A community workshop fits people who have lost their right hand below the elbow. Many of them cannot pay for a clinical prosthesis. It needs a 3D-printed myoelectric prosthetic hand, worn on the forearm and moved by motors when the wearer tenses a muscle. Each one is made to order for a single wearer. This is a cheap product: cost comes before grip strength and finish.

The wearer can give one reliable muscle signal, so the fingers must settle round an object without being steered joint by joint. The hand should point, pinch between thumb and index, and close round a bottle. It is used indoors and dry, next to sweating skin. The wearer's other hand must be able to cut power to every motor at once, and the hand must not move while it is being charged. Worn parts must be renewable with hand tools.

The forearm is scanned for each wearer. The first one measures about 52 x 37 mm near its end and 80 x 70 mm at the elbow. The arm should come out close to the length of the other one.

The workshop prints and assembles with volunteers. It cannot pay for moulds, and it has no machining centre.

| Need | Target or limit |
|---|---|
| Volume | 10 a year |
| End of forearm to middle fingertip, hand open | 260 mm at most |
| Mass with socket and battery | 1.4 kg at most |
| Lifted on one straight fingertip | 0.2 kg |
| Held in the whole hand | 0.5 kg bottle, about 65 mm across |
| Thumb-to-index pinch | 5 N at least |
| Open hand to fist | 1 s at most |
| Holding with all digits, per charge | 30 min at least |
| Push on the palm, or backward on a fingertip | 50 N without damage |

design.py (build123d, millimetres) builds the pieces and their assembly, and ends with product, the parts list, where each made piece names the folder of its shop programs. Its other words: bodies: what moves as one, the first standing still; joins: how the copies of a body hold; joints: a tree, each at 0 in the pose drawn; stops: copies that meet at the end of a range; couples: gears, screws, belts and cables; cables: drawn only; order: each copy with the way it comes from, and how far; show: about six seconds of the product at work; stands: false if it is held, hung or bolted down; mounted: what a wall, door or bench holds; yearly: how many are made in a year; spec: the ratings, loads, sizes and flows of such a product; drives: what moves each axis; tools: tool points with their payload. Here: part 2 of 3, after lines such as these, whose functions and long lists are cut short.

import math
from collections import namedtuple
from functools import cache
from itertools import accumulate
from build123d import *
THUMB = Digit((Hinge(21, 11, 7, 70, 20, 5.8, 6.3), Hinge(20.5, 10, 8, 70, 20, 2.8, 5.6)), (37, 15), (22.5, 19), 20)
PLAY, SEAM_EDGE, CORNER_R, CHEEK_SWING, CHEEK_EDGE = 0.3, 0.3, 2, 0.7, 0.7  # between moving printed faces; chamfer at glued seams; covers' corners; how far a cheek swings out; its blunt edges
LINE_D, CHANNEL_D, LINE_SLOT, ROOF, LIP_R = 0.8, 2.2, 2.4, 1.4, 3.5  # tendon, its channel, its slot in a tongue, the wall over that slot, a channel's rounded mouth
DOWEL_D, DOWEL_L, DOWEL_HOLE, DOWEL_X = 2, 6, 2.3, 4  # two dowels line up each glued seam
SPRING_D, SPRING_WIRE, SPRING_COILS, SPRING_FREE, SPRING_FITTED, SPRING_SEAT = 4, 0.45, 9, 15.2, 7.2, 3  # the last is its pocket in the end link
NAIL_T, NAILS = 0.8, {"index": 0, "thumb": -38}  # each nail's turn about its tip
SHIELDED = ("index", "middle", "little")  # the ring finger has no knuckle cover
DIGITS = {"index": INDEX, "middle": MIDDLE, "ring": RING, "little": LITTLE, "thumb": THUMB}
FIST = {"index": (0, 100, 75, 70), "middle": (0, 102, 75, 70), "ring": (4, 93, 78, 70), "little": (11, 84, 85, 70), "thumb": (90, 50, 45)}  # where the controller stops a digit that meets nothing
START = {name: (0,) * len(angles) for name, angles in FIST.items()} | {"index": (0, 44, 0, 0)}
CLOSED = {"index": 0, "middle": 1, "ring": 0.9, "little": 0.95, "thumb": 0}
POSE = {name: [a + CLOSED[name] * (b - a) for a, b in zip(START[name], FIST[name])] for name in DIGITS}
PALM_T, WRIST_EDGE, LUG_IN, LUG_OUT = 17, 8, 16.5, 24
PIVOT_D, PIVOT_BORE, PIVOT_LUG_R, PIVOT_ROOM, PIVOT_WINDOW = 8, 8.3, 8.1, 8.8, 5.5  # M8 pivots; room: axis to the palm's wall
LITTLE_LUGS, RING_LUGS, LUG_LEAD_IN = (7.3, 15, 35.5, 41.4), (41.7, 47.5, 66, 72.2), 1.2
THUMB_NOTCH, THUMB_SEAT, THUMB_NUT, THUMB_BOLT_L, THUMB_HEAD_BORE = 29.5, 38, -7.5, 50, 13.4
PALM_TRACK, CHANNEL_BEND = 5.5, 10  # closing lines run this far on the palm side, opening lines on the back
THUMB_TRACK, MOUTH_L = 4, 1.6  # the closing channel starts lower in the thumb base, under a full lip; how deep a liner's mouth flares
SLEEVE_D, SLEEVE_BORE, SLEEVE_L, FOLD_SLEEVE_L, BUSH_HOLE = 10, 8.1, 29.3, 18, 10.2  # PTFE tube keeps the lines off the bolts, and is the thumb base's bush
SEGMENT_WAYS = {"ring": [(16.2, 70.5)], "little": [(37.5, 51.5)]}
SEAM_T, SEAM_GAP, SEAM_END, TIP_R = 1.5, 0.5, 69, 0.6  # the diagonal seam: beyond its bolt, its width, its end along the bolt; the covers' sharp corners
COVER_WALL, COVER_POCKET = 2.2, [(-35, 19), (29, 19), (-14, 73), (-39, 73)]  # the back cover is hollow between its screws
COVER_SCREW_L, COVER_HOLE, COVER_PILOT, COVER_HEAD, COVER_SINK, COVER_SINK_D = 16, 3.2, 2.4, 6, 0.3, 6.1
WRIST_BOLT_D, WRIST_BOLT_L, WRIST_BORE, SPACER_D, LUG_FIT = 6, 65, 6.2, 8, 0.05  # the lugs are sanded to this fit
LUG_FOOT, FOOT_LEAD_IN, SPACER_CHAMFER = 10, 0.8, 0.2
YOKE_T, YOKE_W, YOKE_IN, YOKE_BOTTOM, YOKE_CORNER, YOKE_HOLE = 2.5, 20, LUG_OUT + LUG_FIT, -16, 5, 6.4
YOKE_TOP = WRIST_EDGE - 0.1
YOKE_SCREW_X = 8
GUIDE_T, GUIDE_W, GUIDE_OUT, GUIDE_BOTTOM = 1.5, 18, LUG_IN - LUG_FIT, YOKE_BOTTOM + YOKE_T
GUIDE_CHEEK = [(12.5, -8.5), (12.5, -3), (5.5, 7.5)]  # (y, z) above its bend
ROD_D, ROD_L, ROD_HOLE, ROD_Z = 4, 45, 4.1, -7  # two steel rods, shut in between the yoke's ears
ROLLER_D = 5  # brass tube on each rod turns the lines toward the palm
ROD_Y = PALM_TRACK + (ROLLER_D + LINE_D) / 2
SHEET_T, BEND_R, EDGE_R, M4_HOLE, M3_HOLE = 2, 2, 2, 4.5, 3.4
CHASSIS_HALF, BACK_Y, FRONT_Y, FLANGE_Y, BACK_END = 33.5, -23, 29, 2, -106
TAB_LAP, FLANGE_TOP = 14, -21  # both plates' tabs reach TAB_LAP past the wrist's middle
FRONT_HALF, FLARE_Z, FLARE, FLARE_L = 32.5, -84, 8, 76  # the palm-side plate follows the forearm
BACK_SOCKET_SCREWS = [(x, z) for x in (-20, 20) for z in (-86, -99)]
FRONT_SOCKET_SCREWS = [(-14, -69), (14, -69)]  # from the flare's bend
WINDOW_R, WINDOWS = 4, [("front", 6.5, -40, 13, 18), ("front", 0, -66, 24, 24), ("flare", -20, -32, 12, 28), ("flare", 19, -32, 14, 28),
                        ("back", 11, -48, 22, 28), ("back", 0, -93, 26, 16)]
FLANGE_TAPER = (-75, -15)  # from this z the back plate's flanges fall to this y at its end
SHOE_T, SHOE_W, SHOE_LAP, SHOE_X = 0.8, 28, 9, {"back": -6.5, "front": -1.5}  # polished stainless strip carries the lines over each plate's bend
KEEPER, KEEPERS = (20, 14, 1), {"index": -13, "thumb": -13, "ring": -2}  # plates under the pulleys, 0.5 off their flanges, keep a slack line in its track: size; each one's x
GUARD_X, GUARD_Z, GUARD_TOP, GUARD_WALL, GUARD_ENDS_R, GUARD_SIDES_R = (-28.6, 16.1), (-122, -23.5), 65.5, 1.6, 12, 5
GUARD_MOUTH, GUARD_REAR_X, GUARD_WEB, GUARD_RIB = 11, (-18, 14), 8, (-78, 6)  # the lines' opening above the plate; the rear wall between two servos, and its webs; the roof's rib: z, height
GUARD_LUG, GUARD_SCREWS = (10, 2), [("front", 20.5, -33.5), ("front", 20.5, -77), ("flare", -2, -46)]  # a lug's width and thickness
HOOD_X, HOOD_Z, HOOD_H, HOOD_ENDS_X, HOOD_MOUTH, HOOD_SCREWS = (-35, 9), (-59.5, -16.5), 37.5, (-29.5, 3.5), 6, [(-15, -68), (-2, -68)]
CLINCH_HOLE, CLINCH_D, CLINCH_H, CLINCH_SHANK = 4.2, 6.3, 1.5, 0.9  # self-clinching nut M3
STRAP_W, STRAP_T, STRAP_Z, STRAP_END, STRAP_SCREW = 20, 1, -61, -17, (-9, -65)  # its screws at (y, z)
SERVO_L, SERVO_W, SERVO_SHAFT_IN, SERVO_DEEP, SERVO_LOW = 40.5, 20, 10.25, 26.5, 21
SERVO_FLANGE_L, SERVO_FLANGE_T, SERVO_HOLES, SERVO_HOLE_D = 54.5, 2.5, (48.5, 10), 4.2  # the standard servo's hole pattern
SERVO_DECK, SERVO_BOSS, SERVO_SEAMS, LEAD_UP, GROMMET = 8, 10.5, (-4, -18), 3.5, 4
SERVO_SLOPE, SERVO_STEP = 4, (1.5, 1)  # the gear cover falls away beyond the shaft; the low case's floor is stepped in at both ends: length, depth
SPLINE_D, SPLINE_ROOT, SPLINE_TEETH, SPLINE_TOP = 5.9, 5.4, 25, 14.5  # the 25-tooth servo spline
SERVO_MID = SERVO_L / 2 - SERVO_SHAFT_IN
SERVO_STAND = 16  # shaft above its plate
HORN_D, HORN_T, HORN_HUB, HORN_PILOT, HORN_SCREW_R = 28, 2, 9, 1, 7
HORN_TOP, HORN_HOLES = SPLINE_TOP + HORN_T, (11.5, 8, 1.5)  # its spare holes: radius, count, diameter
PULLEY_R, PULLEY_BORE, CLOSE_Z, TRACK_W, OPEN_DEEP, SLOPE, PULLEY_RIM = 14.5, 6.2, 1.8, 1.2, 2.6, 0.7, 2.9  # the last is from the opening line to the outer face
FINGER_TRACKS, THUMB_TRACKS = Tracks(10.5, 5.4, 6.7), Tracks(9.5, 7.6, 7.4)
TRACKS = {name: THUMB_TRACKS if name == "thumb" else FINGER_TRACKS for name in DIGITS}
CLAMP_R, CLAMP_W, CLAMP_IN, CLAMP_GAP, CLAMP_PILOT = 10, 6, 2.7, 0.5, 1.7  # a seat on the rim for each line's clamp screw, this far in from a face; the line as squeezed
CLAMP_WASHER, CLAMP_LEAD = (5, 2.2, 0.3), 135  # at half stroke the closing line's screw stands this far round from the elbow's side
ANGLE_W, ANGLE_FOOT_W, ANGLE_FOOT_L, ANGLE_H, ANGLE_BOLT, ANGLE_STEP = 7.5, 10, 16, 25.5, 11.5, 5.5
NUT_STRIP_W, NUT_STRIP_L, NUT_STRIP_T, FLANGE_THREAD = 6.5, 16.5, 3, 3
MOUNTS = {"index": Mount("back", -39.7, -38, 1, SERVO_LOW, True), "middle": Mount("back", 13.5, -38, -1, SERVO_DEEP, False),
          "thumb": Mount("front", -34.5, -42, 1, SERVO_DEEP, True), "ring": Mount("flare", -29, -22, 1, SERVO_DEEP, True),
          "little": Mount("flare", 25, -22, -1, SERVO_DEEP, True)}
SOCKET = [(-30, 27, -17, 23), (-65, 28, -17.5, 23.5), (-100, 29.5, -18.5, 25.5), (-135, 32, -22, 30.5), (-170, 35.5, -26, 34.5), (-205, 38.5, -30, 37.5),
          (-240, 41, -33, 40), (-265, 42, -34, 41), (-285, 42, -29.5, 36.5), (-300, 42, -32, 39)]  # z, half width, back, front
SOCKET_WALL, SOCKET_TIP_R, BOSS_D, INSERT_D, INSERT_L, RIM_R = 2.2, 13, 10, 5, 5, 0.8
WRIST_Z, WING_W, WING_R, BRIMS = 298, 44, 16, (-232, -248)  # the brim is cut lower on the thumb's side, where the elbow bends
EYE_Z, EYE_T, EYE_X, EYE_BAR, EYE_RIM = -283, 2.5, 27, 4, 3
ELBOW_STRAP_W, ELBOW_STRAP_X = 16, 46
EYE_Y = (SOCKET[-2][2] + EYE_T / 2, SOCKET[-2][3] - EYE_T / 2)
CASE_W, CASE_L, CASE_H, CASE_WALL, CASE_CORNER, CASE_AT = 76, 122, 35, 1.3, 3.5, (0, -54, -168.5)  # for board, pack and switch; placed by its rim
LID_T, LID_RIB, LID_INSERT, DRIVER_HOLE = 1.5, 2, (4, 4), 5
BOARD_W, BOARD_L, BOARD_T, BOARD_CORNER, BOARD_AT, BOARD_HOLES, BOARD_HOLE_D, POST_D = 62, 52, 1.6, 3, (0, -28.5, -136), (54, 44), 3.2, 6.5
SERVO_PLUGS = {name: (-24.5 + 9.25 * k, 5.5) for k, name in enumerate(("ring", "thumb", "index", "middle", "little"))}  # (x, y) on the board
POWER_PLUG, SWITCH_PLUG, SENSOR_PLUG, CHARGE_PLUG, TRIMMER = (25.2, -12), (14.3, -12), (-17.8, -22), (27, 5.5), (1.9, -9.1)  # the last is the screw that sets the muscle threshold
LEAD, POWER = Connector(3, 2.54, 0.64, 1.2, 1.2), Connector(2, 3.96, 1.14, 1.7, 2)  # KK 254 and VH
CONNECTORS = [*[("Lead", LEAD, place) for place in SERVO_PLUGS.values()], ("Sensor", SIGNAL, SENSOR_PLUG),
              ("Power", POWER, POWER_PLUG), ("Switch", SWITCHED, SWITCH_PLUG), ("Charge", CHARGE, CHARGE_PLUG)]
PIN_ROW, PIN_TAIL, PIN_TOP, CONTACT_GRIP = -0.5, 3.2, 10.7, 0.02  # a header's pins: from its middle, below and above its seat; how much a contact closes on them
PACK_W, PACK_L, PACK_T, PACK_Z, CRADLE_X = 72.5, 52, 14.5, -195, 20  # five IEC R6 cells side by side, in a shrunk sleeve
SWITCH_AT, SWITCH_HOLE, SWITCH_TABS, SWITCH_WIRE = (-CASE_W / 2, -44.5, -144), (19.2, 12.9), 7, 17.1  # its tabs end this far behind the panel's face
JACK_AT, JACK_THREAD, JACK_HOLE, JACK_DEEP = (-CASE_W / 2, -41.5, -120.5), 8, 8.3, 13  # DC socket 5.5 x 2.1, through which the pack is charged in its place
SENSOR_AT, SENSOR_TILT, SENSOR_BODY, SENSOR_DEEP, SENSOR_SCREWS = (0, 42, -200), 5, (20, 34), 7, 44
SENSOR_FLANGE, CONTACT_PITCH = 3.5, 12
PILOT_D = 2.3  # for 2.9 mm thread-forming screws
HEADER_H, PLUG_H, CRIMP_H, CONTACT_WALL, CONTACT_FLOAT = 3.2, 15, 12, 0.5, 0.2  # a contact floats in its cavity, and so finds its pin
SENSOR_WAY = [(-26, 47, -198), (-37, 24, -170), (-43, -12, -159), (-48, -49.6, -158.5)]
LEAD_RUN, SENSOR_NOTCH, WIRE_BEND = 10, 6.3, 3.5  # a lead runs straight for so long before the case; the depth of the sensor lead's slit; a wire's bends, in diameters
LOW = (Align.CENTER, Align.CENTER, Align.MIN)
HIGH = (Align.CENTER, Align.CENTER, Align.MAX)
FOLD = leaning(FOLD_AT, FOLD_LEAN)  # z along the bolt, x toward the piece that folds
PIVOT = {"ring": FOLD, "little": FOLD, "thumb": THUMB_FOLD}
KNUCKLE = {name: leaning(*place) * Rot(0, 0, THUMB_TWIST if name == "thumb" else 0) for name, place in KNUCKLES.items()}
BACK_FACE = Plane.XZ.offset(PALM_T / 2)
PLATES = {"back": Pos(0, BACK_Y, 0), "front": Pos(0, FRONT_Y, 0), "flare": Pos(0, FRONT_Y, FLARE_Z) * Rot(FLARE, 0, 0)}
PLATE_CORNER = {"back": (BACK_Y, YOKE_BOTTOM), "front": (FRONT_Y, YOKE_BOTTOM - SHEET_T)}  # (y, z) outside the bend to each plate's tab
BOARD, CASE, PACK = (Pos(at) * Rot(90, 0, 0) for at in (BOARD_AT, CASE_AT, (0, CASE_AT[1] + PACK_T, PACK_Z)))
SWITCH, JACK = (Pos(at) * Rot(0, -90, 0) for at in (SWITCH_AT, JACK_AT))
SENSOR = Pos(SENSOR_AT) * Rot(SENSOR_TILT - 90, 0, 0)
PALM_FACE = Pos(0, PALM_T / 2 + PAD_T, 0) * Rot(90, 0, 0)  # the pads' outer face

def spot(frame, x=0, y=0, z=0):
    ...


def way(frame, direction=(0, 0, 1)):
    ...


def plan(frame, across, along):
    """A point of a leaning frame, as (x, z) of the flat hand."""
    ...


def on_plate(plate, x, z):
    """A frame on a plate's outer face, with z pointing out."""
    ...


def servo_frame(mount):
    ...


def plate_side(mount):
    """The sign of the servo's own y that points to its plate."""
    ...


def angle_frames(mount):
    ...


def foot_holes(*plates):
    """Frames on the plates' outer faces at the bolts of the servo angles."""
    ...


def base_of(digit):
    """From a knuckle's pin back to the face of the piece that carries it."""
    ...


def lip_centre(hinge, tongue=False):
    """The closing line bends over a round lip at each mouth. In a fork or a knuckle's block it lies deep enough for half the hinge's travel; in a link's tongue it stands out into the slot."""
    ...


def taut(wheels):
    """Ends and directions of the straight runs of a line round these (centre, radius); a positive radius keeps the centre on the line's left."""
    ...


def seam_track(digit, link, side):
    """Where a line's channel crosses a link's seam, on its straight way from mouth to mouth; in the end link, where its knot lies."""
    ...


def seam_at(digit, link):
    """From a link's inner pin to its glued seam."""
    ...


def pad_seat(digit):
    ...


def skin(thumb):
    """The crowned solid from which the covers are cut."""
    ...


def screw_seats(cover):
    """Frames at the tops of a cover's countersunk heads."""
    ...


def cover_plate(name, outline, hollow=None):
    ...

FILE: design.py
def make_back_cover():
    with BuildSketch() as outline:
        with BuildLine():
            Spline((-34.5, -9), (-40.5, 12), (-46.8, 53), (-49, 77), (-48.5, 93.4))
            Polyline((-48.5, 93.4), (-26, 95.8), (-10, 96.4), (3, 96.4), plan(FOLD, 12, SEAM_END + SEAM_GAP), plan(FOLD, SEAM_T, SEAM_END + SEAM_GAP), plan(FOLD, SEAM_T, 2), (29, 7.5), (22, -9.3))
            ThreePointArc((22, -9.3), (-6, -11.5), (-34.5, -9))
        make_face()
        fillet([corner for corner in outline.vertices() if corner.Y < 0 or corner.X < -48], 1.5)
    with BuildPart() as hollow:
        with BuildSketch(BACK_FACE) as pocket:
            Polygon(*COVER_POCKET, align=None)
            fillet(pocket.vertices(), 2 * CORNER_R)
        extrude(amount=12)
        add(Pos(0, COVER_WALL, 0) * skin(False), mode=Mode.INTERSECT)
        with BuildSketch(Plane.XY.offset(WRIST_EDGE)):  # room for the yoke and the lines
            with BuildLine():
                ThreePointArc((-30, -9.6), (-2, -15.2), (29.5, -9.4))
                Polyline((29.5, -9.4), (29.5, 0), (-30, 0), (-30, -9.6))
            make_face()
        extrude(amount=-25)
    return cover_plate("back", outline.sketch, hollow.part)


def make_ring_cover():
    corner = plan(FOLD, SEAM_T + SEAM_GAP, RING_LUGS[0])
    with BuildSketch() as outline:
        with BuildLine():
            Polyline(corner, plan(FOLD, SEAM_T + SEAM_GAP, SEAM_END), plan(FOLD, 12.4, SEAM_END), (3.6, 95))
            ThreePointArc((3.6, 95), (12, 88.6), (27.8, 81))
            Spline((27.8, 81), (26.3, 70.5), (21, 61.5), corner)
        make_face()
        fillet(outline.vertices(), TIP_R)
    return cover_plate("ring", outline.sketch)


def make_little_cover():
    corner = plan(FOLD, SEAM_T + SEAM_GAP, LITTLE_LUGS[3] - PLAY)
    with BuildSketch() as outline:
        with BuildLine():
            Spline(corner, (22, 60), (28, 69), (31, 77.5))
            Line((31, 77.5), (47.5, 72.5))
            ThreePointArc((47.5, 72.5), (44.5, 50), (39, 25))
            Polyline((39, 25), plan(FOLD, SEAM_T + SEAM_GAP, 3), corner)
        make_face()
        fillet(outline.vertices(), TIP_R)
    return cover_plate("little", outline.sketch)


def make_thumb_cover():
    with BuildSketch() as outline:
        Polygon((-71.5, 41.5), (-57.5, 19.5), (-50, 9.5), (-40.8, 9), (-44.8, 32), (-47.6, 53), (-57, 56.5), align=None)
        fillet(outline.vertices(), CORNER_R)
    with BuildPart() as room:  # for the first link's fork
        with Locations(KNUCKLE["thumb"] * Pos(0, 0, base_of(THUMB) - PLAY)):
            Cylinder(THUMB.hinges[0].d / 2 + 2.3, 20, align=LOW)
    return cover_plate("thumb", outline.sketch, room.part)


# ---------------------------------------------------------------- wrist and chassis
def bent(corners, thickness, radius):
    """The section of bent sheet whose outer face runs through these corners, turning left."""
    points = [Vector(corner) for corner in corners]
    lefts = [(b - a).normalized().rotate(Axis.Z, 90) for a, b in zip(points, points[1:])]
    inner = [point + (a + b) * (thickness / (1 + a.dot(b))) for point, a, b in zip(points, lefts[:1] + lefts, lefts + lefts[-1:])]
    with BuildSketch() as section:
        with BuildLine():
            FilletPolyline(*points, radius=radius + thickness)
            FilletPolyline(*inner, radius=radius)
            Line(points[0], inner[0])
            Line(points[-1], inner[-1])
        make_face()
    return section.sketch


def make_yoke():
    out = YOKE_IN + YOKE_T
    with BuildPart() as yoke:
        extrude(Plane.XZ * bent([(-out, YOKE_TOP), (-out, YOKE_BOTTOM), (out, YOKE_BOTTOM), (out, YOKE_TOP)], YOKE_T, YOKE_T), YOKE_W / 2, both=True)
        fillet(yoke.edges().filter_by(Axis.X).group_by(Axis.Z)[-1], YOKE_CORNER)
        with Locations(Plane.YZ):
            Cylinder(YOKE_HOLE / 2, 4 * out, mode=Mode.SUBTRACT)
        with Locations(*yoke_screws()):
            Hole(M4_HOLE / 2, 10)
    return yoke.part


def yoke_screws():
    return [Pos(side * YOKE_SCREW_X, 0, GUIDE_BOTTOM + GUIDE_T) for side in (-1, 1)]


def make_wrist_spacer():
    """Props the guide's cheeks against the wrist bolt's squeeze, and carries a sleeve for the lines.."""
    with BuildPart() as spacer:
        Cylinder(SPACER_D / 2, 2 * (GUIDE_OUT - GUIDE_T))
        Hole(WRIST_BORE / 2)
        chamfer(spacer.edges().filter_by(GeomType.CIRCLE).filter_by(lambda edge: edge.radius > WRIST_BORE / 2 + 0.1), SPACER_CHAMFER)
    return spacer.part


def make_line_guide():
    """A steel channel on the yoke's floor. Its cheeks carry the two rods, and lie against the lugs as washers."""
    top, half = GUIDE_CHEEK[-1][1], [(GUIDE_W / 2, GUIDE_BOTTOM), (GUIDE_W / 2, GUIDE_BOTTOM + 2 * GUIDE_T), *GUIDE_CHEEK]
    with BuildPart() as guide:
        extrude(Plane.XZ * bent([(-GUIDE_OUT, top), (-GUIDE_OUT, GUIDE_BOTTOM), (GUIDE_OUT, GUIDE_BOTTOM), (GUIDE_OUT, top)], GUIDE_T, GUIDE_T), GUIDE_W, both=True)
        with BuildSketch(Plane.YZ) as side:
            Polygon(*half, *[(-y, z) for y, z in half[::-1]], align=None)
            fillet([corner for corner in side.vertices() if corner.Y > half[1][1] + 1], EDGE_R)
            Circle(YOKE_HOLE / 2, mode=Mode.SUBTRACT)
            with Locations((-ROD_Y, ROD_Z), (ROD_Y, ROD_Z)):
                Circle(ROD_HOLE / 2, mode=Mode.SUBTRACT)
        extrude(amount=LUG_OUT, both=True, mode=Mode.INTERSECT)
        with Locations(*yoke_screws()):
            Hole(M4_HOLE / 2, GUIDE_T)
    return guide.part


def make_roller(): return ring(ROLLER_D, ROD_HOLE, SLEEVE_L)


def guide_rods():
    return [Pos(0, side * ROD_Y, ROD_Z) * Rot(0, 90, 0) for side in (-1, 1)]


def strap_screws(lift=0):
    return [Pos(side * (CHASSIS_HALF + lift), *STRAP_SCREW) * Rot(0, 90 * side, 0) for side in (-1, 1)]


def socket_screws():
    return [on_plate("back", *place) for place in BACK_SOCKET_SCREWS] + [on_plate("flare", *place) for place in FRONT_SOCKET_SCREWS]


def guard_screws():
    return [on_plate(*place) for place in GUARD_SCREWS]


def hood_screws():
    return [on_plate("back", *place) for place in HOOD_SCREWS]


def windows(*plates):
    """What the laser cuts out of these plates."""
    with BuildPart() as waste:
        for plate, x, z, width, length in WINDOWS:
            if plate in plates:
                with BuildSketch(Plane(on_plate(plate, x, z))):
                    RectangleRounded(width, length, WINDOW_R)
                extrude(amount=-SHEET_T)
    return waste.part


def make_back_plate():
    with BuildPart() as plate:
        channel_section = bent([(-CHASSIS_HALF, FLANGE_Y), (-CHASSIS_HALF, BACK_Y), (CHASSIS_HALF, BACK_Y), (CHASSIS_HALF, FLANGE_Y)], SHEET_T, BEND_R)
        extrude(Plane.XY.offset(BACK_END) * channel_section, FLANGE_TOP - BACK_END, dir=(0, 0, 1))
        tab_section = bent([(TAB_LAP, YOKE_BOTTOM), (BACK_Y, YOKE_BOTTOM), (BACK_Y, FLANGE_TOP)], SHEET_T, BEND_R)
        extrude(Plane.YZ * tab_section, CHASSIS_HALF - SHEET_T - BEND_R, both=True)
        with BuildSketch(Plane.YZ):
            Polygon((FLANGE_Y, FLANGE_TAPER[0]), (FLANGE_TAPER[1], BACK_END), (FLANGE_Y, BACK_END), align=None)
        extrude(amount=CHASSIS_HALF, both=True, mode=Mode.SUBTRACT)
        fillet(plate.edges().filter_by(Axis.X).filter_by(lambda edge: edge.center().Y > FLANGE_TAPER[1] - 0.1 and edge.center().Z < FLANGE_TOP + 0.1), EDGE_R)
        fillet(plate.edges().filter_by(Axis.Z).group_by(Axis.Y)[-1], EDGE_R)
        with Locations(*foot_holes("back"), *socket_screws()[:len(BACK_SOCKET_SCREWS)], *yoke_screws()):
            Hole(M4_HOLE / 2, 7)
        with Locations(*strap_screws()):
            Hole(M3_HOLE / 2, 3)
        with Locations(*hood_screws()):
            Hole(CLINCH_HOLE / 2, 3)
        add(windows("back"), mode=Mode.SUBTRACT)
    return plate.part


def make_front_plate():
    top, end = PLATE_CORNER["front"][1], spot(PLATES["flare"], z=-FLARE_L)
    with BuildPart() as plate:
        with BuildSketch(Plane.YZ):
            add(bent([(FRONT_Y, FLARE_Z + 10), (FRONT_Y, top), (-TAB_LAP, top)], SHEET_T, BEND_R))
            add(bent([(FRONT_Y - SHEET_T, FLARE_Z + 10), *[(p.Y, p.Z) for p in flare_inside()]], SHEET_T, BEND_R))
        extrude(amount=FRONT_HALF, both=True)
        ends = plate.edges().filter_by(lambda edge: abs(edge.length - SHEET_T) < 1e-6 and (edge.center().Z < end.Z + 1 or edge.center().Y < 1 - TAB_LAP))
        fillet(ends, EDGE_R)
        with Locations(*foot_holes("front", "flare"), *socket_screws()[len(BACK_SOCKET_SCREWS):]):
            Hole(M4_HOLE / 2, 3)
        with Locations(*yoke_screws()):
            Hole(M4_HOLE / 2, 10)
        with Locations(*guard_screws()):
            Hole(CLINCH_HOLE / 2, 3)
        add(windows("front", "flare"), mode=Mode.SUBTRACT)
    return plate.part


def flare_inside():
    """Corner and end of the palm-side plate's inner face, which is the outside of its shallow bend."""
    return spot(PLATES["flare"], 0, -SHEET_T, SHEET_T * math.tan(math.radians(FLARE / 2))), spot(PLATES["flare"], 0, -SHEET_T, -FLARE_L)


def make_line_shoe():
    """About the corner that it covers."""
    with BuildPart() as shoe:
        extrude(Plane.YZ * bent([(SHOE_T, -SHOE_LAP), (SHOE_T, SHOE_T), (-SHOE_LAP, SHOE_T)], SHOE_T, BEND_R + SHEET_T), SHOE_W / 2, both=True)
    return shoe.part


def make_line_keeper():
    with BuildPart() as keeper:
        with BuildSketch():
            RectangleRounded(*KEEPER[:2], CORNER_R)
        extrude(amount=KEEPER[2])
    return keeper.part


def make_guard():
    (left, right), (rear, nose), (lug, lug_t) = GUARD_X, GUARD_Z, GUARD_LUG
    over_servo, far = SERVO_STAND + SERVO_W / 2, 100
    with BuildPart() as guard:
        with Locations((left, FRONT_Y, rear)):
            Box(right - left, GUARD_TOP - FRONT_Y, nose - rear, align=Align.MIN)
        fillet(guard.edges().filter_by(Axis.X).group_by(Axis.Y)[-1], GUARD_ENDS_R)
        fillet([edge for side in guard.faces().filter_by(Axis.X) for edge in side.edges() if edge.center().Y > FRONT_Y + 1], GUARD_SIDES_R)
        outside = guard.part
        offset(amount=-GUARD_WALL, openings=guard.faces().sort_by(Axis.Y)[0])
        with Locations(*[(x - side * GUARD_WALL / 2, FRONT_Y, rear) for x, side in zip(GUARD_REAR_X, (-1, 1))]):
            Box(GUARD_WALL, far, GUARD_WEB, align=(Align.CENTER, Align.MIN, Align.MIN))
        with Locations((0, GUARD_TOP, GUARD_RIB[0])):
            Box(far, GUARD_RIB[1], GUARD_WALL, align=(Align.CENTER, Align.MAX, Align.CENTER))
        add(outside, mode=Mode.INTERSECT)
        # room for the thumb's servo, the lines, the strap, the flare and its two servos
        with Locations((MOUNTS["thumb"].x + SERVO_BOSS, FRONT_Y, 0)):
            Box(far, over_servo, far, align=(Align.MAX, Align.MIN, Align.MAX), mode=Mode.SUBTRACT)
        with BuildSketch(Plane.YZ):
            with Locations((FRONT_Y, nose)):
                RectangleRounded(2 * GUARD_MOUTH, 2 * GUARD_SIDES_R, GUARD_WALL)
        extrude(amount=far, both=True, mode=Mode.SUBTRACT)
        with Locations(on_plate("front", right, STRAP_Z)):
            Box(far, STRAP_W + 2 * PLAY, STRAP_T + PLAY, align=LOW, mode=Mode.SUBTRACT)
        with Locations(on_plate("flare", 0, 0)):
            Box(far, far, far, align=(Align.CENTER, Align.MIN, Align.MAX), mode=Mode.SUBTRACT)
            for x, side in zip(GUARD_REAR_X, (Align.MAX, Align.MIN)):
                with Locations((x, 0)):
                    Box(far, far, over_servo + PLAY, align=(side, Align.MIN, Align.MIN), mode=Mode.SUBTRACT)
        for frame, (plate, x, _) in zip(guard_screws(), GUARD_SCREWS):
            turn, neck = (0, x - right) if plate == "front" else (90, rear - frame.position.Z)
            with BuildSketch(Plane(frame * Rot(0, 0, turn))):
                Circle(lug / 2)
                Rectangle(neck + GUARD_WALL / 2, lug, align=(Align.MAX, Align.CENTER))
                Circle(M3_HOLE / 2, mode=Mode.SUBTRACT)
            extrude(amount=lug_t)
    return guard.part


def make_hood():
    """Keeps fingers and sleeves out of the two pulleys on the back, and clears the knots in their spare line."""
    (left, right), (rear, nose), (lug, lug_t) = HOOD_X, HOOD_Z, GUARD_LUG
    over_servo, far = SERVO_STAND + SERVO_W / 2, 100
    with BuildPart() as hood:
        with Locations(on_plate("back", (left + right) / 2, (rear + nose) / 2)):
            Box(right - left, nose - rear, HOOD_H, align=LOW)
        fillet(hood.edges().filter_by(Axis.X).group_by(Axis.Y)[0], GUARD_ENDS_R)
        fillet([edge for side in hood.faces().filter_by(Axis.X) for edge in side.edges() if edge.center().Y < BACK_Y - 1], GUARD_SIDES_R)
        offset(amount=-GUARD_WALL, openings=hood.faces().sort_by(Axis.Y)[-1])
        # room for the two servos and the lines
        for x, side in zip(HOOD_ENDS_X, (Align.MAX, Align.MIN)):
            with Locations(on_plate("back", x, 0)):
                Box(far, 2 * far, over_servo, align=(side, Align.CENTER, Align.MIN), mode=Mode.SUBTRACT)
        with Locations(on_plate("back", 0, nose)):
            Box(far, 4 * GUARD_WALL, HOOD_MOUTH, align=LOW, mode=Mode.SUBTRACT)
        for frame in hood_screws():
            with BuildSketch(Plane(frame)):
                Circle(lug / 2)
                Rectangle(lug, rear + GUARD_WALL / 2 - frame.position.Z, align=(Align.CENTER, Align.MIN))
                Circle(M3_HOLE / 2, mode=Mode.SUBTRACT)
            extrude(amount=lug_t)
    return hood.part


def make_strap():
    wide, front = CHASSIS_HALF + STRAP_T, FRONT_Y + STRAP_T
    with BuildPart() as strap:
        extrude(Plane.XY.offset(STRAP_Z) * bent([(wide, STRAP_END), (wide, front), (-wide, front), (-wide, STRAP_END)], STRAP_T, STRAP_T), STRAP_W / 2, both=True)
        with Locations(*strap_screws(STRAP_T)):
            Hole(M3_HOLE / 2, 2)
    return strap.part


def make_servo_angle():
    with BuildPart() as angle:
        extrude(Plane.XZ * bent([(0, ANGLE_H), (0, 0), (ANGLE_FOOT_L, 0)], SHEET_T, BEND_R), ANGLE_FOOT_W / 2, both=True)
        with Locations(*[(0, side * ANGLE_W, ANGLE_STEP) for side in (-1, 1)]):
            Box(3 * SHEET_T, ANGLE_W, ANGLE_H, align=LOW, mode=Mode.SUBTRACT)  # the upright passes the servo's case
        fillet(angle.edges().filter_by(Axis.X).group_by(Axis.Z)[-1], EDGE_R)
        fillet(angle.edges().filter_by(Axis.Z).group_by(Axis.X)[-1], EDGE_R)
        with Locations((ANGLE_BOLT, 0, SHEET_T)):
            Hole(M4_HOLE / 2, SHEET_T)
        with Locations(*angle_holes()):
            Hole(M3_HOLE / 2, SHEET_T)
    return angle.part


def make_nut_strip():
    """Takes both screws of a servo's ear, so that no spanner is needed beside the case."""
    with BuildPart() as strip:
        with BuildSketch():
            RectangleRounded(NUT_STRIP_W, NUT_STRIP_L, EDGE_R)
            with GridLocations(0, SERVO_HOLES[1], 1, 2):
                Circle(FLANGE_THREAD / 2, mode=Mode.SUBTRACT)
        extrude(amount=NUT_STRIP_T)
    return strip.part


def angle_holes():
    """Frames on an angle's outer face, with z toward the servo's flange."""
    return [Pos(0, 0, SERVO_STAND + side * SERVO_HOLES[1] / 2) * Rot(0, -90, 0) for side in (-1, 1)]


# ---------------------------------------------------------------- drives
def servo_case(deep, seams, stepped=False):
    with BuildPart() as case:
        with Locations((SERVO_MID, 0, -deep)):
            Box(SERVO_L, SERVO_W, deep + SERVO_DECK, align=LOW)
        fillet(case.edges().filter_by(Axis.Z), 1.2)
        chamfer(case.edges().group_by(Axis.Z)[0] + case.edges().group_by(Axis.Z)[-1], 0.6)
        for z in seams:
            with BuildSketch(Plane.XY.offset(z)):
                with Locations((SERVO_MID, 0)):
                    Rectangle(SERVO_L + 2, SERVO_W + 2)
                    RectangleRounded(SERVO_L - 0.8, SERVO_W - 0.8, 0.8, mode=Mode.SUBTRACT)
            extrude(amount=0.25, both=True, mode=Mode.SUBTRACT)
        with BuildSketch():
            with Locations((SERVO_MID, 0)):
                RectangleRounded(SERVO_FLANGE_L, SERVO_W - 1.5, 1.5)
                with GridLocations(*SERVO_HOLES, 2, 2):
                    Circle(SERVO_HOLE_D / 2, mode=Mode.SUBTRACT)
        extrude(amount=SERVO_FLANGE_T)
        with Locations((0, 0, SERVO_DECK)):
            Cylinder(SERVO_W / 2 - 1, 1.2, align=LOW)
            Cylinder(6, SERVO_BOSS - SERVO_DECK, align=LOW)
        with Locations((11, 0, SERVO_DECK)):
            Cylinder(5, 1.2, align=LOW)
        with BuildSketch(Plane.XZ):
            if stepped:
                with Locations((SERVO_MID, -deep)), GridLocations(SERVO_L, 0, 2, 1):
                    Rectangle(2 * SERVO_STEP[0], 2 * SERVO_STEP[1])
            else:
                Polygon((-SERVO_SHAFT_IN, SERVO_DECK - SERVO_SLOPE), (SERVO_SLOPE - SERVO_SHAFT_IN, SERVO_BOSS), (-SERVO_SHAFT_IN, SERVO_BOSS), align=None)
        extrude(amount=SERVO_W, both=True, mode=Mode.SUBTRACT)
        with Locations((-SERVO_SHAFT_IN, 0, LEAD_UP - deep)):
            Box(2 * GROMMET, 6.5, 4)
        with Locations((0, 0, SERVO_BOSS)):
            Hole(SPLINE_D / 2 + 0.05, SERVO_BOSS - SERVO_FLANGE_T)
    return case.part


def make_servo(): return servo_case(SERVO_DEEP, SERVO_SEAMS)
def make_low_servo(): return servo_case(SERVO_LOW, (), stepped=True)


def spline_section():
    with BuildSketch() as teeth:
        Polygon(*[Vector((SPLINE_ROOT if k % 2 else SPLINE_D) / 2, 0).rotate(Axis.Z, 180 * k / SPLINE_TEETH) for k in range(2 * SPLINE_TEETH)], align=None)
    return teeth.sketch


def make_servo_output():
    with BuildPart() as shaft:
        with Locations((0, 0, SERVO_BOSS)):
            Cylinder(SPLINE_D / 2, SERVO_BOSS - SERVO_FLANGE_T - 0.05, align=HIGH)
        extrude(Plane.XY.offset(SERVO_BOSS) * spline_section(), SPLINE_TOP - SERVO_BOSS)
        with Locations((0, 0, SPLINE_TOP)):
            Hole(1.5, 7)
    return shaft.part


def horn_screws():
    return [Pos(0, side * HORN_SCREW_R, SPLINE_TOP) * Rot(180, 0, 0) for side in (-1, 1)]


def make_horn():
    with BuildPart() as horn:
        with Locations((0, 0, SPLINE_TOP)):
            Cylinder(HORN_D / 2, HORN_T, align=LOW)
        fillet(horn.edges().filter_by(GeomType.CIRCLE), 0.6)
        with Locations((0, 0, SERVO_BOSS + 0.3)):
            Cylinder(HORN_HUB / 2, HORN_TOP + HORN_PILOT - SERVO_BOSS - 0.3, align=LOW)
        extrude(Plane.XY.offset(SERVO_BOSS) * spline_section(), SPLINE_TOP - SERVO_BOSS, mode=Mode.SUBTRACT)
        Hole(1.6)
        with Locations(*horn_screws()):
            Hole(1.2, HORN_T)
        with PolarLocations(*HORN_HOLES[:2]):
            Hole(HORN_HOLES[2] / 2)
    return horn.part


def clamp_seats(tracks):
    """Frames on a pulley's rim, z outward: the closing line's, and opposite it the opening line's."""
    return [Rot(0, 0, turn) * Pos(CLAMP_R, 0, z) * Rot(0, 90, 0) for turn, z in ((0, CLAMP_IN), (180, tracks.open_z + PULLEY_RIM - CLAMP_IN))]


def pulley(tracks):
    """Two tracks: the larger winds the closing line in, the smaller the opening line. Each line is drawn to length, taken round its clamp screw and knotted."""
    close_floor, open_floor, width = tracks.close - LINE_D / 2, tracks.open - LINE_D / 2, tracks.open_z + PULLEY_RIM
    close_from, close_to, open_from, open_to = (z + side * TRACK_W / 2 for z in (CLOSE_Z, tracks.open_z) for side in (-1, 1))
    rim = open_floor + OPEN_DEEP
    with BuildPart() as wheel:
        with BuildSketch(Plane.XZ):
            Polygon((0, 0), (PULLEY_R, 0), (PULLEY_R, close_from - PLAY), (close_floor, close_from), (close_floor, close_to), (PULLEY_R, close_to + SLOPE * (PULLEY_R - close_floor)),
                    (PULLEY_R, open_from), (open_floor, open_from), (open_floor, open_to), (rim, open_to + SLOPE * OPEN_DEEP), (rim, width), (0, width), align=None)
        revolve(axis=Axis.Z)
        for seat in clamp_seats(tracks):
            with BuildSketch(Plane(seat * Rot(0, 90, 0))):
                RectangleRounded(CLAMP_R, CLAMP_W + 1, 1, align=(Align.MIN, Align.CENTER))
            extrude(amount=CLAMP_IN, both=True)
        with Locations(*clamp_seats(tracks)):
            with Locations((CLAMP_IN, 0)):
                Box(width, CLAMP_W, CLAMP_R, align=(Align.MAX, Align.CENTER, Align.MIN), mode=Mode.SUBTRACT)
            Cylinder(CLAMP_PILOT / 2, 6.2, align=HIGH, mode=Mode.SUBTRACT)
        Cylinder(PULLEY_BORE / 2, width, align=LOW, mode=Mode.SUBTRACT)
        Cylinder(HORN_HUB / 2 + 0.1, HORN_PILOT + 0.1, align=LOW, mode=Mode.SUBTRACT)
        with Locations((0, 0, HORN_PILOT + 0.1)):
            Cone(HORN_HUB / 2 + 0.1, PULLEY_BORE / 2, (HORN_HUB - PULLEY_BORE) / 2, align=LOW, mode=Mode.SUBTRACT)
        with GridLocations(0, 2 * HORN_SCREW_R, 1, 2):
            Cylinder(CLAMP_PILOT / 2, 4.8, align=LOW, mode=Mode.SUBTRACT)
    return wheel.part


def make_pulley(): return pulley(FINGER_TRACKS)
def make_thumb_pulley(): return pulley(THUMB_TRACKS)


# ---------------------------------------------------------------- socket
def socket_body(wall):
    """The socket's outside, or with a wall the room for the arm."""
    with BuildPart() as body:
        for z, half, back, front in SOCKET:
            with BuildSketch(Plane.XY.offset(min(z, SOCKET[0][0] - wall))):
                with Locations((0, (back + front) / 2)):
                    Ellipse(half - wall, (front - back) / 2 - wall)
        loft()
        fillet(body.edges().sort_by(Axis.Z)[-1], SOCKET_TIP_R - wall)
    return body.part


def board_screws():
    return [BOARD * place for place in GridLocations(*BOARD_HOLES, 2, 2).local_locations]


def sensor_screws():
    return [SENSOR * Pos(0, side * SENSOR_SCREWS / 2) for side in (-1, 1)]

def lid_screws():
    return [CASE * place for place in GridLocations(CASE_W - 2 * CASE_CORNER, CASE_L - 2 * CASE_CORNER, 2, 2).local_locations]


def socket_shell():
    """The wall round the arm, trimmed to its brim and the two wings."""
    half, far = WING_W / 2, 60
    with BuildPart() as shell:
        add(socket_body(0))
        add(socket_body(SOCKET_WALL), mode=Mode.SUBTRACT)
        with BuildSketch(Plane.XZ) as trim:
            Polygon((-far, 0), (-far, BRIMS[0]), (-half, BRIMS[0]), (-half, -WRIST_Z), (half, -WRIST_Z), (half, BRIMS[1]), (far, BRIMS[1]), (far, 0), align=None)
            fillet([corner for corner in trim.vertices() if abs(corner.X) < far], WING_R)
        extrude(amount=far, both=True, mode=Mode.INTERSECT)
        rim = [edge for face in shell.faces() if face.center().Z < BRIMS[0] + 1 for edge in face.edges() if edge.length > 2 * SOCKET_WALL + 2]
        fillet(rim, RIM_R)
    return shell.part


def socket_case():
    """Houses board, pack, switch and charge jack. The lid grips the servo leads in notches of its upper wall."""
    floor = CASE_H - CASE_WALL
    with BuildPart() as case:
        with BuildSketch(Plane(CASE)):
            RectangleRounded(CASE_W, CASE_L, CASE_CORNER)
        extrude(amount=-CASE_H)
        with BuildSketch(Plane(CASE)):
            RectangleRounded(CASE_W - 2 * CASE_WALL, CASE_L - 2 * CASE_WALL, CASE_CORNER - CASE_WALL)
        extrude(amount=-floor, mode=Mode.SUBTRACT)
        with Locations(*lid_screws()):
            Cylinder(CASE_CORNER, 2 * LID_INSERT[1], align=HIGH)
            Cylinder(LID_INSERT[0] / 2, LID_INSERT[1] + 2, align=HIGH, mode=Mode.SUBTRACT)
        with Locations(*board_screws()):
            Cylinder(POST_D / 2, CASE_AT[1] + CASE_H - BOARD_AT[1], align=HIGH)
        with Locations(*[PACK * Pos(side * CRADLE_X, 0, PACK_T - floor) for side in (-1, 1)]):
            Box(CASE_WALL, PACK_L + 8, floor - PACK_T / 2, align=LOW)
        with Locations(PACK):
            Box(PACK_W, PACK_L + 2 * PLAY, PACK_T, align=LOW, mode=Mode.SUBTRACT)
        with Locations(SWITCH):
            Box(*SWITCH_HOLE, CASE_WALL, align=HIGH, mode=Mode.SUBTRACT)
        with Locations(JACK):
            Hole(JACK_HOLE / 2, CASE_WALL)
        with Locations(*[CASE * Pos(x, CASE_L / 2) for x, _ in SERVO_PLUGS.values()]):
            Box(LEAD.ways * LEAD.wire + 0.4, 4 * CASE_WALL, LEAD.wire, align=HIGH, mode=Mode.SUBTRACT)
        with Locations(CASE * Pos(-CASE_W / 2, SENSOR_WAY[-1][2] - CASE_AT[2])):
            Box(4 * CASE_WALL, LEAD.wire, SENSOR_NOTCH, align=HIGH, mode=Mode.SUBTRACT)
    return case.part


def make_socket():
    """Sintered to a scan of the wearer's forearm and elbow."""
    with BuildPart() as socket:
        add(socket_case())
        with Locations(*[frame * Pos(0, 0, -SHEET_T) for frame in socket_screws()]):
            Cylinder(BOSS_D / 2, 18, align=HIGH)
        with BuildSketch(Plane(SENSOR)):
            RectangleRounded(SENSOR_BODY[0] + 8, SENSOR_SCREWS + 12, 6)
        extrude(amount=-12)
        for y in EYE_Y:
            with BuildSketch(Plane.XZ.offset(-y)):
                with Locations((EYE_X + EYE_BAR, EYE_Z)):
                    RectangleRounded(EYE_X, ELBOW_STRAP_W + 2 * EYE_RIM + 1, EYE_RIM, align=(Align.MAX, Align.CENTER))
                with Locations((EYE_X, EYE_Z)):
                    Rectangle(EYE_T + PLAY, ELBOW_STRAP_W + 1, align=(Align.MAX, Align.CENTER), mode=Mode.SUBTRACT)
            extrude(amount=EYE_T / 2, both=True)
        add(socket_body(SOCKET_WALL / 2), mode=Mode.SUBTRACT)
        add(socket_shell())
        with BuildSketch(Plane(SENSOR)):
            RectangleRounded(SENSOR_BODY[0] + 2 * PLAY, SENSOR_BODY[1] + 2 * PLAY, 3)
        extrude(amount=-14, mode=Mode.SUBTRACT)
        with Locations(*socket_screws()):
            Hole(INSERT_D / 2, SHEET_T + INSERT_L + 1.5)
        with Locations(*board_screws()):
            Hole(PILOT_D / 2, 8.6)
        with Locations(*sensor_screws()):
            Hole(PILOT_D / 2, 12)
        with Locations((0, 3, SOCKET[0][0])):
            Hole(4, 2 * SOCKET_WALL)  # lets the air out as the arm goes in
    return socket.part


def make_case_lid():
    """Two ribs stiffen it and find the case's walls. It comes off only to renew the pack or a lead."""
    with BuildPart() as lid:
        with BuildSketch():
            RectangleRounded(CASE_W, CASE_L, CASE_CORNER)
        extrude(amount=LID_T)
        chamfer(lid.edges().group_by(Axis.Z)[-1], 0.5)
        with GridLocations(CASE_W - 3 * CASE_WALL - 2 * PLAY, 0, 2, 1):
            Box(CASE_WALL, CASE_L - 4 * CASE_CORNER - 2 * PLAY, LID_RIB, align=HIGH)
        with Locations(*[CASE.inverse() * place for place in lid_screws()]):
            Hole(M3_HOLE / 2)
        with Locations(CASE.inverse() * BOARD * Pos(TRIMMER)):
            Hole(DRIVER_HOLE / 2)
    return lid.part


def make_elbow_strap():
    """Goes through both eyes and closes on itself."""
    with BuildLine() as run:
        FilletPolyline((EYE_X, EYE_Y[0]), (ELBOW_STRAP_X, EYE_Y[0]), (ELBOW_STRAP_X, EYE_Y[1]), (EYE_X, EYE_Y[1]), radius=ELBOW_STRAP_X - EYE_X - EYE_BAR)
    with BuildPart() as strap:
        with BuildSketch():
            add(Face(run.wire().offset_2d(EYE_T / 2 + STRAP_T), [run.wire().offset_2d(EYE_T / 2)]))
        extrude(amount=ELBOW_STRAP_W / 2, both=True)
    return strap.part


def make_controller_board():
    with BuildPart() as board:
        with BuildSketch():
            RectangleRounded(BOARD_W, BOARD_L, BOARD_CORNER)
            with GridLocations(*BOARD_HOLES, 2, 2):
                Circle(BOARD_HOLE_D / 2, mode=Mode.SUBTRACT)
            for _, kind, place in CONNECTORS:
                with Locations(place), Locations(*pin_places(kind._replace(key=None))):
                    Circle(kind.hole / 2, mode=Mode.SUBTRACT)
        extrude(amount=BOARD_T)
    return board.part


def pin_places(kind):
    return [Pos((k - (kind.ways - 1) / 2) * kind.pitch, PIN_ROW) for k in range(kind.ways) if k + 1 != kind.key]


def header(kind):
    """A keyed header: its wall at the back lets the plug in one way only."""
    with BuildPart() as socket:
        Box(kind.ways * kind.pitch, 5.8, HEADER_H, align=LOW)
        with Locations((0, 2.4, 0)):
            Box((kind.ways - 1) * kind.pitch, 1, PIN_TOP + 1, align=LOW)
        with Locations(*pin_places(kind)):
            Box(kind.pin, kind.pin, HEADER_H, align=LOW, mode=Mode.SUBTRACT)
    return socket.part


def header_pin(kind):
    with BuildPart() as pin:
        with Locations((0, 0, -PIN_TAIL)):
            Box(kind.pin, kind.pin, PIN_TAIL + PIN_TOP, align=LOW)
        chamfer(pin.edges().group_by(Axis.Z)[0] + pin.edges().group_by(Axis.Z)[-1], 0.15)
    return pin.part


def plug_housing(kind):
    cavity = kind.pin + 2 * CONTACT_WALL + CONTACT_FLOAT
    with BuildPart() as housing:
        with Locations((0, PIN_ROW, HEADER_H)):
            Box(kind.ways * kind.pitch + 0.5, 4.7, PLUG_H - HEADER_H, align=LOW)
        with Locations(*pin_places(kind)), Locations((0, 0, HEADER_H)):
            Box(cavity, cavity, CRIMP_H - HEADER_H, align=LOW, mode=Mode.SUBTRACT)
            Cylinder(kind.wire / 2 + 0.05, PLUG_H, align=LOW, mode=Mode.SUBTRACT)
    return housing.part


def plug_contact(kind):
    with BuildPart() as contact:
        with Locations((0, 0, HEADER_H)):
            Box(kind.pin + 2 * CONTACT_WALL, kind.pin + 2 * CONTACT_WALL, CRIMP_H - HEADER_H, align=LOW)
            Box(kind.pin, kind.pin - CONTACT_GRIP, PIN_TOP + 0.5 - HEADER_H, align=LOW, mode=Mode.SUBTRACT)
    return contact.part


def make_battery_pack():
    with BuildPart() as pack:
        with BuildSketch(Plane.XZ):
            with Locations((0, PACK_T / 2)):
                SlotOverall(PACK_W, PACK_T)
        extrude(amount=PACK_L / 2, both=True)
        fillet(pack.edges().group_by(Axis.Y)[0] + pack.edges().group_by(Axis.Y)[-1], 1)
    return pack.part


def make_switch():
    with BuildPart() as switch:
        Box(19, 12.7, 11, align=HIGH)
        Box(21, 15, 2, align=LOW)
        with BuildSketch(Plane.XZ):
            Polygon((-8.3, 2), (8.3, 2), (8.3, 5), (0, 3.1), (-8.3, 2.4), align=None)
        extrude(amount=5, both=True)
        with Locations((0, 0, -11)), GridLocations(SWITCH_TABS, 0, 2, 1):
            Box(0.8, 4.8, 6.1, align=HIGH)
    return switch.part


def make_charge_jack():
    with BuildPart() as jack:
        Cylinder(5, 2, align=LOW)
        Cylinder(JACK_THREAD / 2, 8, align=HIGH)
        Cylinder(3.25, JACK_DEEP, align=HIGH)
        with Locations((0, 0, -9)):
            Cylinder(2.85, 11, align=LOW, mode=Mode.SUBTRACT)
            Cylinder(1, 10, align=LOW)
    return jack.part


def make_muscle_sensor():
    with BuildPart() as sensor:
        with BuildSketch():
            RectangleRounded(SENSOR_BODY[0] + 4, SENSOR_SCREWS + 9, 5)
            with GridLocations(0, SENSOR_SCREWS, 1, 2):
                Circle(COVER_HOLE / 2, mode=Mode.SUBTRACT)
        extrude(amount=SENSOR_FLANGE)
        with BuildSketch(Plane.XY.offset(-SENSOR_DEEP)):
            RectangleRounded(*SENSOR_BODY, 3)
        extrude(amount=SENSOR_DEEP + SENSOR_FLANGE + 3)
        chamfer(sensor.edges().group_by(Axis.Z)[-1], 1)
    return sensor.part


def make_electrode():
    with BuildPart() as bar:
        with BuildSketch():
            SlotOverall(SENSOR_BODY[0] - 5, 6)
        extrude(amount=-1.5)
        fillet(bar.edges().group_by(Axis.Z)[0], 1)
    return bar.part


# ---------------------------------------------------------------- standard parts
def button_screw(d, length, head_d, head_h, key):
    """ISO 7380."""
    with BuildPart() as screw:
        with BuildSketch(Plane.XZ):
            with BuildLine():
                Polyline((0.62 * key, head_h), (0, head_h), (0, -length), (0.4 * d, -length), (d / 2, 0.1 * d - length), (d / 2, 0), (head_d / 2, 0), (head_d / 2, 0.15 * head_h))
                RadiusArc((0.62 * key, head_h), (head_d / 2, 0.15 * head_h), 0.5 * head_d)
            make_face()
        revolve(axis=Axis.Z)
        extrude(Plane.XY.offset(head_h) * hexagon(key), -0.6 * head_h, mode=Mode.SUBTRACT)
    return screw.part


def hexagon(across_flats):
    with BuildSketch() as shape:
        RegularPolygon(across_flats / 2, 6, major_radius=False)
    return shape.sketch


def hex_block(across_flats, height):
    with BuildPart() as block:
        Cylinder(0.58 * across_flats, height, align=LOW)
        chamfer(block.edges().filter_by(GeomType.CIRCLE), 0.07 * across_flats)
        extrude(hexagon(across_flats), height, mode=Mode.INTERSECT)
    return block.part


def hex_nut(d, across_flats, height, collar=0):
    with BuildPart() as nut:
        add(hex_block(across_flats, height))
        if collar:
            with Locations((0, 0, height)):
                Cone(0.47 * across_flats, 0.4 * across_flats, collar, align=LOW)
        Hole(d / 2)
    return nut.part


def make_clinch_nut():
    with BuildPart() as nut:
        Cylinder(CLINCH_D / 2, CLINCH_H, align=LOW)
        Cylinder(CLINCH_HOLE / 2, CLINCH_SHANK, align=HIGH)
        Hole(1.5)
    return nut.part


def make_wrist_bolt():
    with BuildPart() as bolt:
        Cylinder(WRIST_BOLT_D / 2, WRIST_BOLT_L, align=HIGH)
        chamfer(bolt.edges().group_by(Axis.Z)[0], 0.6)
        add(hex_block(10, 4))
    return bolt.part


def make_thumb_bolt():
    with BuildPart() as bolt:
        Cylinder(PIVOT_D / 2, THUMB_BOLT_L, align=HIGH)
        Cylinder(6.5, PIVOT_D, align=LOW)
        chamfer(bolt.edges().group_by(Axis.Z)[0] + bolt.edges().group_by(Axis.Z)[-1], 0.6)
        extrude(Plane.XY.offset(PIVOT_D) * hexagon(6), -4.4, mode=Mode.SUBTRACT)
    return bolt.part


def pan_screw(d, length, head_d, head_h, point=0):
    with BuildPart() as screw:
        Cylinder(head_d / 2, head_h, align=LOW)
        fillet(screw.edges().group_by(Axis.Z)[-1], 0.55 * head_h)
        Cylinder(d / 2, length - point, align=HIGH)
        if point:
            with Locations((0, 0, point - length)):
                Cone(0.1 * d, d / 2, point, align=HIGH)
        with Locations(*[Pos(0, 0, head_h) * Rot(0, 0, turn) for turn in (0, 90)]):
            Box(0.5 * head_d, 0.12 * head_d, 0.55 * head_h, align=HIGH, mode=Mode.SUBTRACT)
    return screw.part


def slotted_screw(length):
    with BuildPart() as screw:
        with BuildSketch(Plane.XZ):
            Polygon((0, 0), (0, -length), (0.1, -length), (1.5, 3.6 - length), (1.5, -1.5), (COVER_HEAD / 2, 0), align=None)
        revolve(axis=Axis.Z)
        Box(COVER_HEAD, 0.7, 0.7, align=HIGH, mode=Mode.SUBTRACT)
    return screw.part


def ring(outer, bore, height, align=LOW):
    with BuildPart() as part:
        Cylinder(outer / 2, height, align=align)
        Hole(bore / 2)
    return part.part


def straight_pin(d, length):
    """ISO 2338."""
    with BuildPart() as dowel:
        Cylinder(d / 2, length, align=LOW)
        chamfer(dowel.edges().filter_by(GeomType.CIRCLE), d / 10)
    return dowel.part


# ---------------------------------------------------------------- where each copy stands
HAND = Pos(0, 0, WRIST_Z)
FLIP = Rot(0, 180, 0)
X, Y, Z = Vector(1, 0, 0), Vector(0, 1, 0), Vector(0, 0, 1)
HINGE_NAMES = {name: ("knuckle", "end joint") if name == "thumb" else ("knuckle", "middle joint", "end joint") for name in DIGITS}
LINK_NAMES = {name: ("first link", "end link") if name == "thumb" else ("first link", "second link", "end link") for name in DIGITS}
CARRIER = {"index": "frame", "middle": "frame", "ring": "ring segment", "little": "little segment", "thumb": "thumb base"}
places, bodies, joins, joints, couples, drives = {}, {"frame": []}, [], [], [], []
LINERS = {**{f"{name.title()} liner": (name, False) for name in DIGITS}, **{f"{name.title()} segment liner": (name, True) for name in SEGMENT_WAYS}}


def put(piece, place, body="frame"):
    """Notes a copy of a piece, and gives its name."""
    places.setdefault(piece, []).append(HAND * place)
    copy = f"{piece}-{len(places[piece])}"
    bodies.setdefault(body, []).append(copy)
    return copy


def copies(piece, shape):
    return [place * shape for place in places[piece]]


def step(names, frame=Pos(), direction=Z, travel=25):
    """A step of the assembly: these copies come in from that direction of the frame."""
    return {"put": [names] if isinstance(names, str) else names, "from": way(frame, direction), "travel": travel}


def first(name):
    return {"put": [name]}


def threaded(name):
    return {"put": [name], "in_place": "threaded"}


def group(name, steps, frame=Pos(), direction=Z, travel=40):
    return [{"group": name, "steps": steps}, step("@" + name, frame, direction, travel)]


def hinge_joint(name, on, moves, frame, axis, travel, now):
    joints.append({"name": name, "type": "hinge", "on": on, "moves": moves, "at": (HAND * frame).position, "axis": way(frame, axis), "range": [-now, travel - now]})


def carrier_frame(name):
    return PIVOT[name] * Rot(0, 0, POSE[name][0]) * PIVOT[name].inverse() if name in PIVOT else Pos()


def link_frames(name):
    frames, frame = [], carrier_frame(name) * KNUCKLE[name]
    for angle, length in zip(POSE[name][1:], DIGITS[name].links):
        frames.append(frame * Rot(-angle, 0, 0))
        frame = frames[-1] * Pos(0, 0, length)
    return frames


def link_bodies(name):
    return [f"{name} {link}" for link in LINK_NAMES[name]]


def glue_on(lower, piece, seam, body, dowel_way):
    """Two dowels and a piece, glued onto the seam of the lower one."""
    dowels = [put("Dowel", seam * Pos(side * DOWEL_X, 0, -DOWEL_L / 2), body) for side in (-1, 1)]
    upper = put(piece, seam, body)
    joins.extend([[lower, upper, "glue"], *[[dowel, lower, "glue"] for dowel in dowels]])
    return upper, [step(dowels, seam, travel=dowel_way), step(upper, seam, travel=dowel_way)]


def lay_tip(name, family, link, seam, body):
    """The steps that finish an end link. Both lines are knotted over their washers before the cap goes on."""
    digit = DIGITS[name]
    knot, turned = seam_track(digit, len(digit.links) - 1, 1), seam * Rot(0, 0, NAILS.get(name, 0))
    dowels = [put("Cap dowel", seam * Pos(side * DOWEL_X, 0, -DOWEL_L / 2), body) for side in (-1, 1)]
    spring = put("Take-up spring", seam * Pos(0, -knot, -SPRING_SEAT), body)
    washers = [put("Knot washer", seam * Pos(0, y, z), body) for y, z in ((knot, 0), (-knot, SPRING_FITTED - SPRING_SEAT))]
    cap, pad = put(f"{family} tip", seam, body), put("Thumb pad" if name == "thumb" else "Finger pad", seam * pad_seat(digit), body)
    joins.extend([[pad, cap, "glue"], *[[dowel, *held] for dowel in dowels for held in ((link, "glue"), (cap, "press"))]])
    steps = [step(dowels, seam, travel=10), step(spring, seam, travel=12), step(washers, seam, travel=10), step(cap, seam, travel=12), step(pad, seam * pad_seat(digit), travel=10)]
    if name in NAILS:
        plate = put(f"{name.title()} nail", turned, body)
        joins.append([plate, cap, "glue"])
        steps.append(step(plate, turned, -Y))
    return steps


def lay_digit(name):
    """Places a digit's copies and hinges; gives the steps that build and pin it, and those that finish it."""
    digit, frames, links = DIGITS[name], link_frames(name), link_bodies(name)
    family = "Finger" if name in ("index", "ring") else name.title()
    pin_way = X if name in ("middle", "ring", "little") else -X
    chain, fork = [], None
    for k, (frame, body, hinge) in enumerate(zip(frames, links, digit.hinges)):
        kind, last = LINK_NAMES[name][k].split()[0], k == len(links) - 1
        seam = frame * Pos(0, 0, seam_at(digit, k))
        root = put(f"{family} end link" if last else f"{family if k else name.title()} {kind} root", seam * FLIP, body)
        pin = put(f"Pin {hinge.pin}", frame * Rot(0, 90, 0), links[max(k - 1, 0)])
        joins.append([pin, fork or root, "glue"])
        hinge_joint(f"{name} {HINGE_NAMES[name][k]}", links[k - 1] if k else CARRIER[name], body, frame, -X, hinge.flex, POSE[name][k + 1])
        pulled(name, k + 1)
        if last:
            added = lay_tip(name, family, root, seam, body)
        else:
            fork, added = glue_on(root, f"{family} {kind} head", seam, body, 15)
        if k:
            chain += [*group(body, [first(root), *added], frame), step(pin, frame, pin_way)]
        else:
            chain, knuckle_pin, finish = [first(root), *added], pin, []
            if name in SHIELDED:
                shield = put(f"{name.title()} knuckle cover", frame, body)
                joins.extend([[shield, root, "glue"], [shield, fork, "glue"]])
                finish.append(step(shield, frame, -Y))
    return [*group(name, chain, frames[0], travel=30), step(knuckle_pin, frames[0], pin_way)], finish


def lay_lining(name, piece, liners, frame=Pos(), body="frame"):
    """The liners and the pad of the palm or one of its segments."""
    tubes, pad = [put(tube, frame, body) for tube in liners], put(f"{name.title()} pad", frame * PALM_FACE, body)
    joins.append([pad, piece, "glue"])
    return [*map(threaded, tubes), step(pad, frame, Y)]


def lay_cover(name, frame, body):
    cover = put(f"{name.title()} cover", frame, body)
    screws = [put("Cover screw", frame * seat * Rot(0, 0, 70 * len(places.get("Cover screw", []))), body) for seat in screw_seats(name)]
    return [step(cover, frame, -Y), step(screws, frame, -Y)]


def closing_span(name, angles):
    """The length of closing line that lies across a digit's hinges, from lip to lip."""
    radius = LIP_R + LINE_D / 2
    lip = (Vector(PIVOT_WINDOW + 1 + LIP_R, THUMB_TRACK + CHANNEL_D / 2 + LIP_R) if name == "thumb" else Vector(PIVOT_WINDOW + MOUTH_L, PALM_TRACK + radius)).rotate(Axis.Z, angles[0])
    (start, head), (end, _) = taut([(Vector(-PIVOT_ROOM, PALM_TRACK), 0), (lip, radius)])
    span = (end - start).length + radius * (math.radians(angles[0]) - math.atan2(head.Y, head.X))
    for k, (hinge, angle) in enumerate(zip(DIGITS[name].hinges, angles[1:])):
        outer = lip_centre(hinge, k > 0)
        span += (Vector(outer.X, -outer.Y).rotate(Axis.Z, -angle) - lip_centre(hinge)).length + radius * math.radians(angle)
    return span


def servo_turn(name, angles):
    """How far a servo turns from the flat hand to wind in the line that these angles free."""
    return round(math.degrees((closing_span(name, [0] * len(angles)) - closing_span(name, angles)) / TRACKS[name].close))


START_TURN, FIST_TURN = ({name: servo_turn(name, angles[name]) for name in DIGITS} for angles in (START, FIST))


def closure(name, share=None):
    return START_TURN[name] + (CLOSED[name] if share is None else share) * (FIST_TURN[name] - START_TURN[name])


def pulled(name, k):
    """The last hinge noted follows the digit's servo by its lines."""
    # The lines set only the sum of a digit's hinges, which share it by what the digit meets and wait at their stops
    ratio = (FIST[name][k] - START[name][k]) / (FIST_TURN[name] - START_TURN[name])
    couples.append({"follows": joints[-1]["name"], "drive": f"{name} servo", "ratio": ratio, "cable": True})


def clamp_angle(name):
    """Neither line ever winds off to its clamp. The closing line's screw faces outward in the flat hand, the opening line's in a fist."""
    return plate_side(MOUNTS[name]) * (FIST_TURN[name] / 2 - closure(name) - CLAMP_LEAD)


def pulley_frame(name):
    return servo_frame(MOUNTS[name]) * Rot(0, 0, clamp_angle(name))


def lay_servo(name):
    """Places a servo with its angles, horn and pulley. The angles are bolted on first; the servo drops in between them, and four screws from outside hold it."""
    mount, frame, turned, body = MOUNTS[name], servo_frame(MOUNTS[name]), pulley_frame(name), f"{name} pulley"
    low = "Low servo" if mount.deep == SERVO_LOW else "Servo"
    case, output = put(low, frame), put(f"{low} output", turned, body)
    seat = turned * Pos(0, 0, HORN_TOP)
    horn, wheel = put(f"{low} horn", turned, body), put({"index": "Red pulley", "thumb": "Thumb pulley"}.get(name, "Pulley"), seat, body)
    pulley_screws = [put("Pulley screw", turned * place, body) for place in horn_screws()]
    horn_screw = put("Horn screw", turned * Pos(0, 0, HORN_TOP + HORN_PILOT), body)
    joins.append([horn_screw, output, "glue"])  # cyanoacrylate thread locker
    dressed = [first(wheel), step(horn, frame, -Z), step(pulley_screws, frame, -Z)]
    for clamp in (seat * place * Pos(0, 0, CLAMP_GAP) for place in clamp_seats(TRACKS[name])):
        dressed += [step(put("Clamp washer", clamp, body), clamp), step(put("Clamp screw", clamp * Pos(0, 0, CLAMP_WASHER[2]), body), clamp)]
    unit = [{"put": [case, output]}, *group(body, dressed, frame, travel=25), step(horn_screw, frame)]
    feet, flanges = [], []
    for end, angle in zip((-1, 1), angle_frames(mount)):
        foot, ear = angle * Pos(ANGLE_BOLT, 0, 0), frame * Pos(SERVO_MID + end * SERVO_HOLES[0] / 2, 0, 0 if mount.over else -SHEET_T)
        feet += [step(put("Servo angle", angle), foot), step(put("Foot screw", foot * FLIP * Pos(0, 0, SHEET_T)), foot, -Z, 15),
                 step(put("M4 nut", foot * Pos(0, 0, SHEET_T) * Rot(0, 0, 30)), foot)]
        strip = put("Nut strip", ear * Pos(0, 0, SERVO_FLANGE_T + SHEET_T))
        screws = [put("Flange screw", ear * Pos(0, side * SERVO_HOLES[1] / 2) * FLIP) for side in (-1, 1)]
        joins.extend([screw, strip, "glue"] for screw in screws)  # cyanoacrylate thread locker
        flanges += [step(strip, foot), {"put": screws, "path": [way(frame, -Z) * 9, way(foot) * 30]}]
    hinge_joint(f"{name} servo", "frame", body, frame * Pos(0, 0, SERVO_BOSS), -plate_side(mount) * Z, FIST_TURN[name], closure(name))
    drives.append({"joint": f"{name} servo", "by": [case, output], "rated": 0.5, "peak": 1.0, "speed": 400})
    return [*feet, *group(f"{name} drive", unit, angle), *flanges]


# ---------------------------------------------------------------- tendons and wires
def on(body, frame, points):
    return [[body, spot(HAND * frame, *point), way(frame, direction)] for point, direction in points]
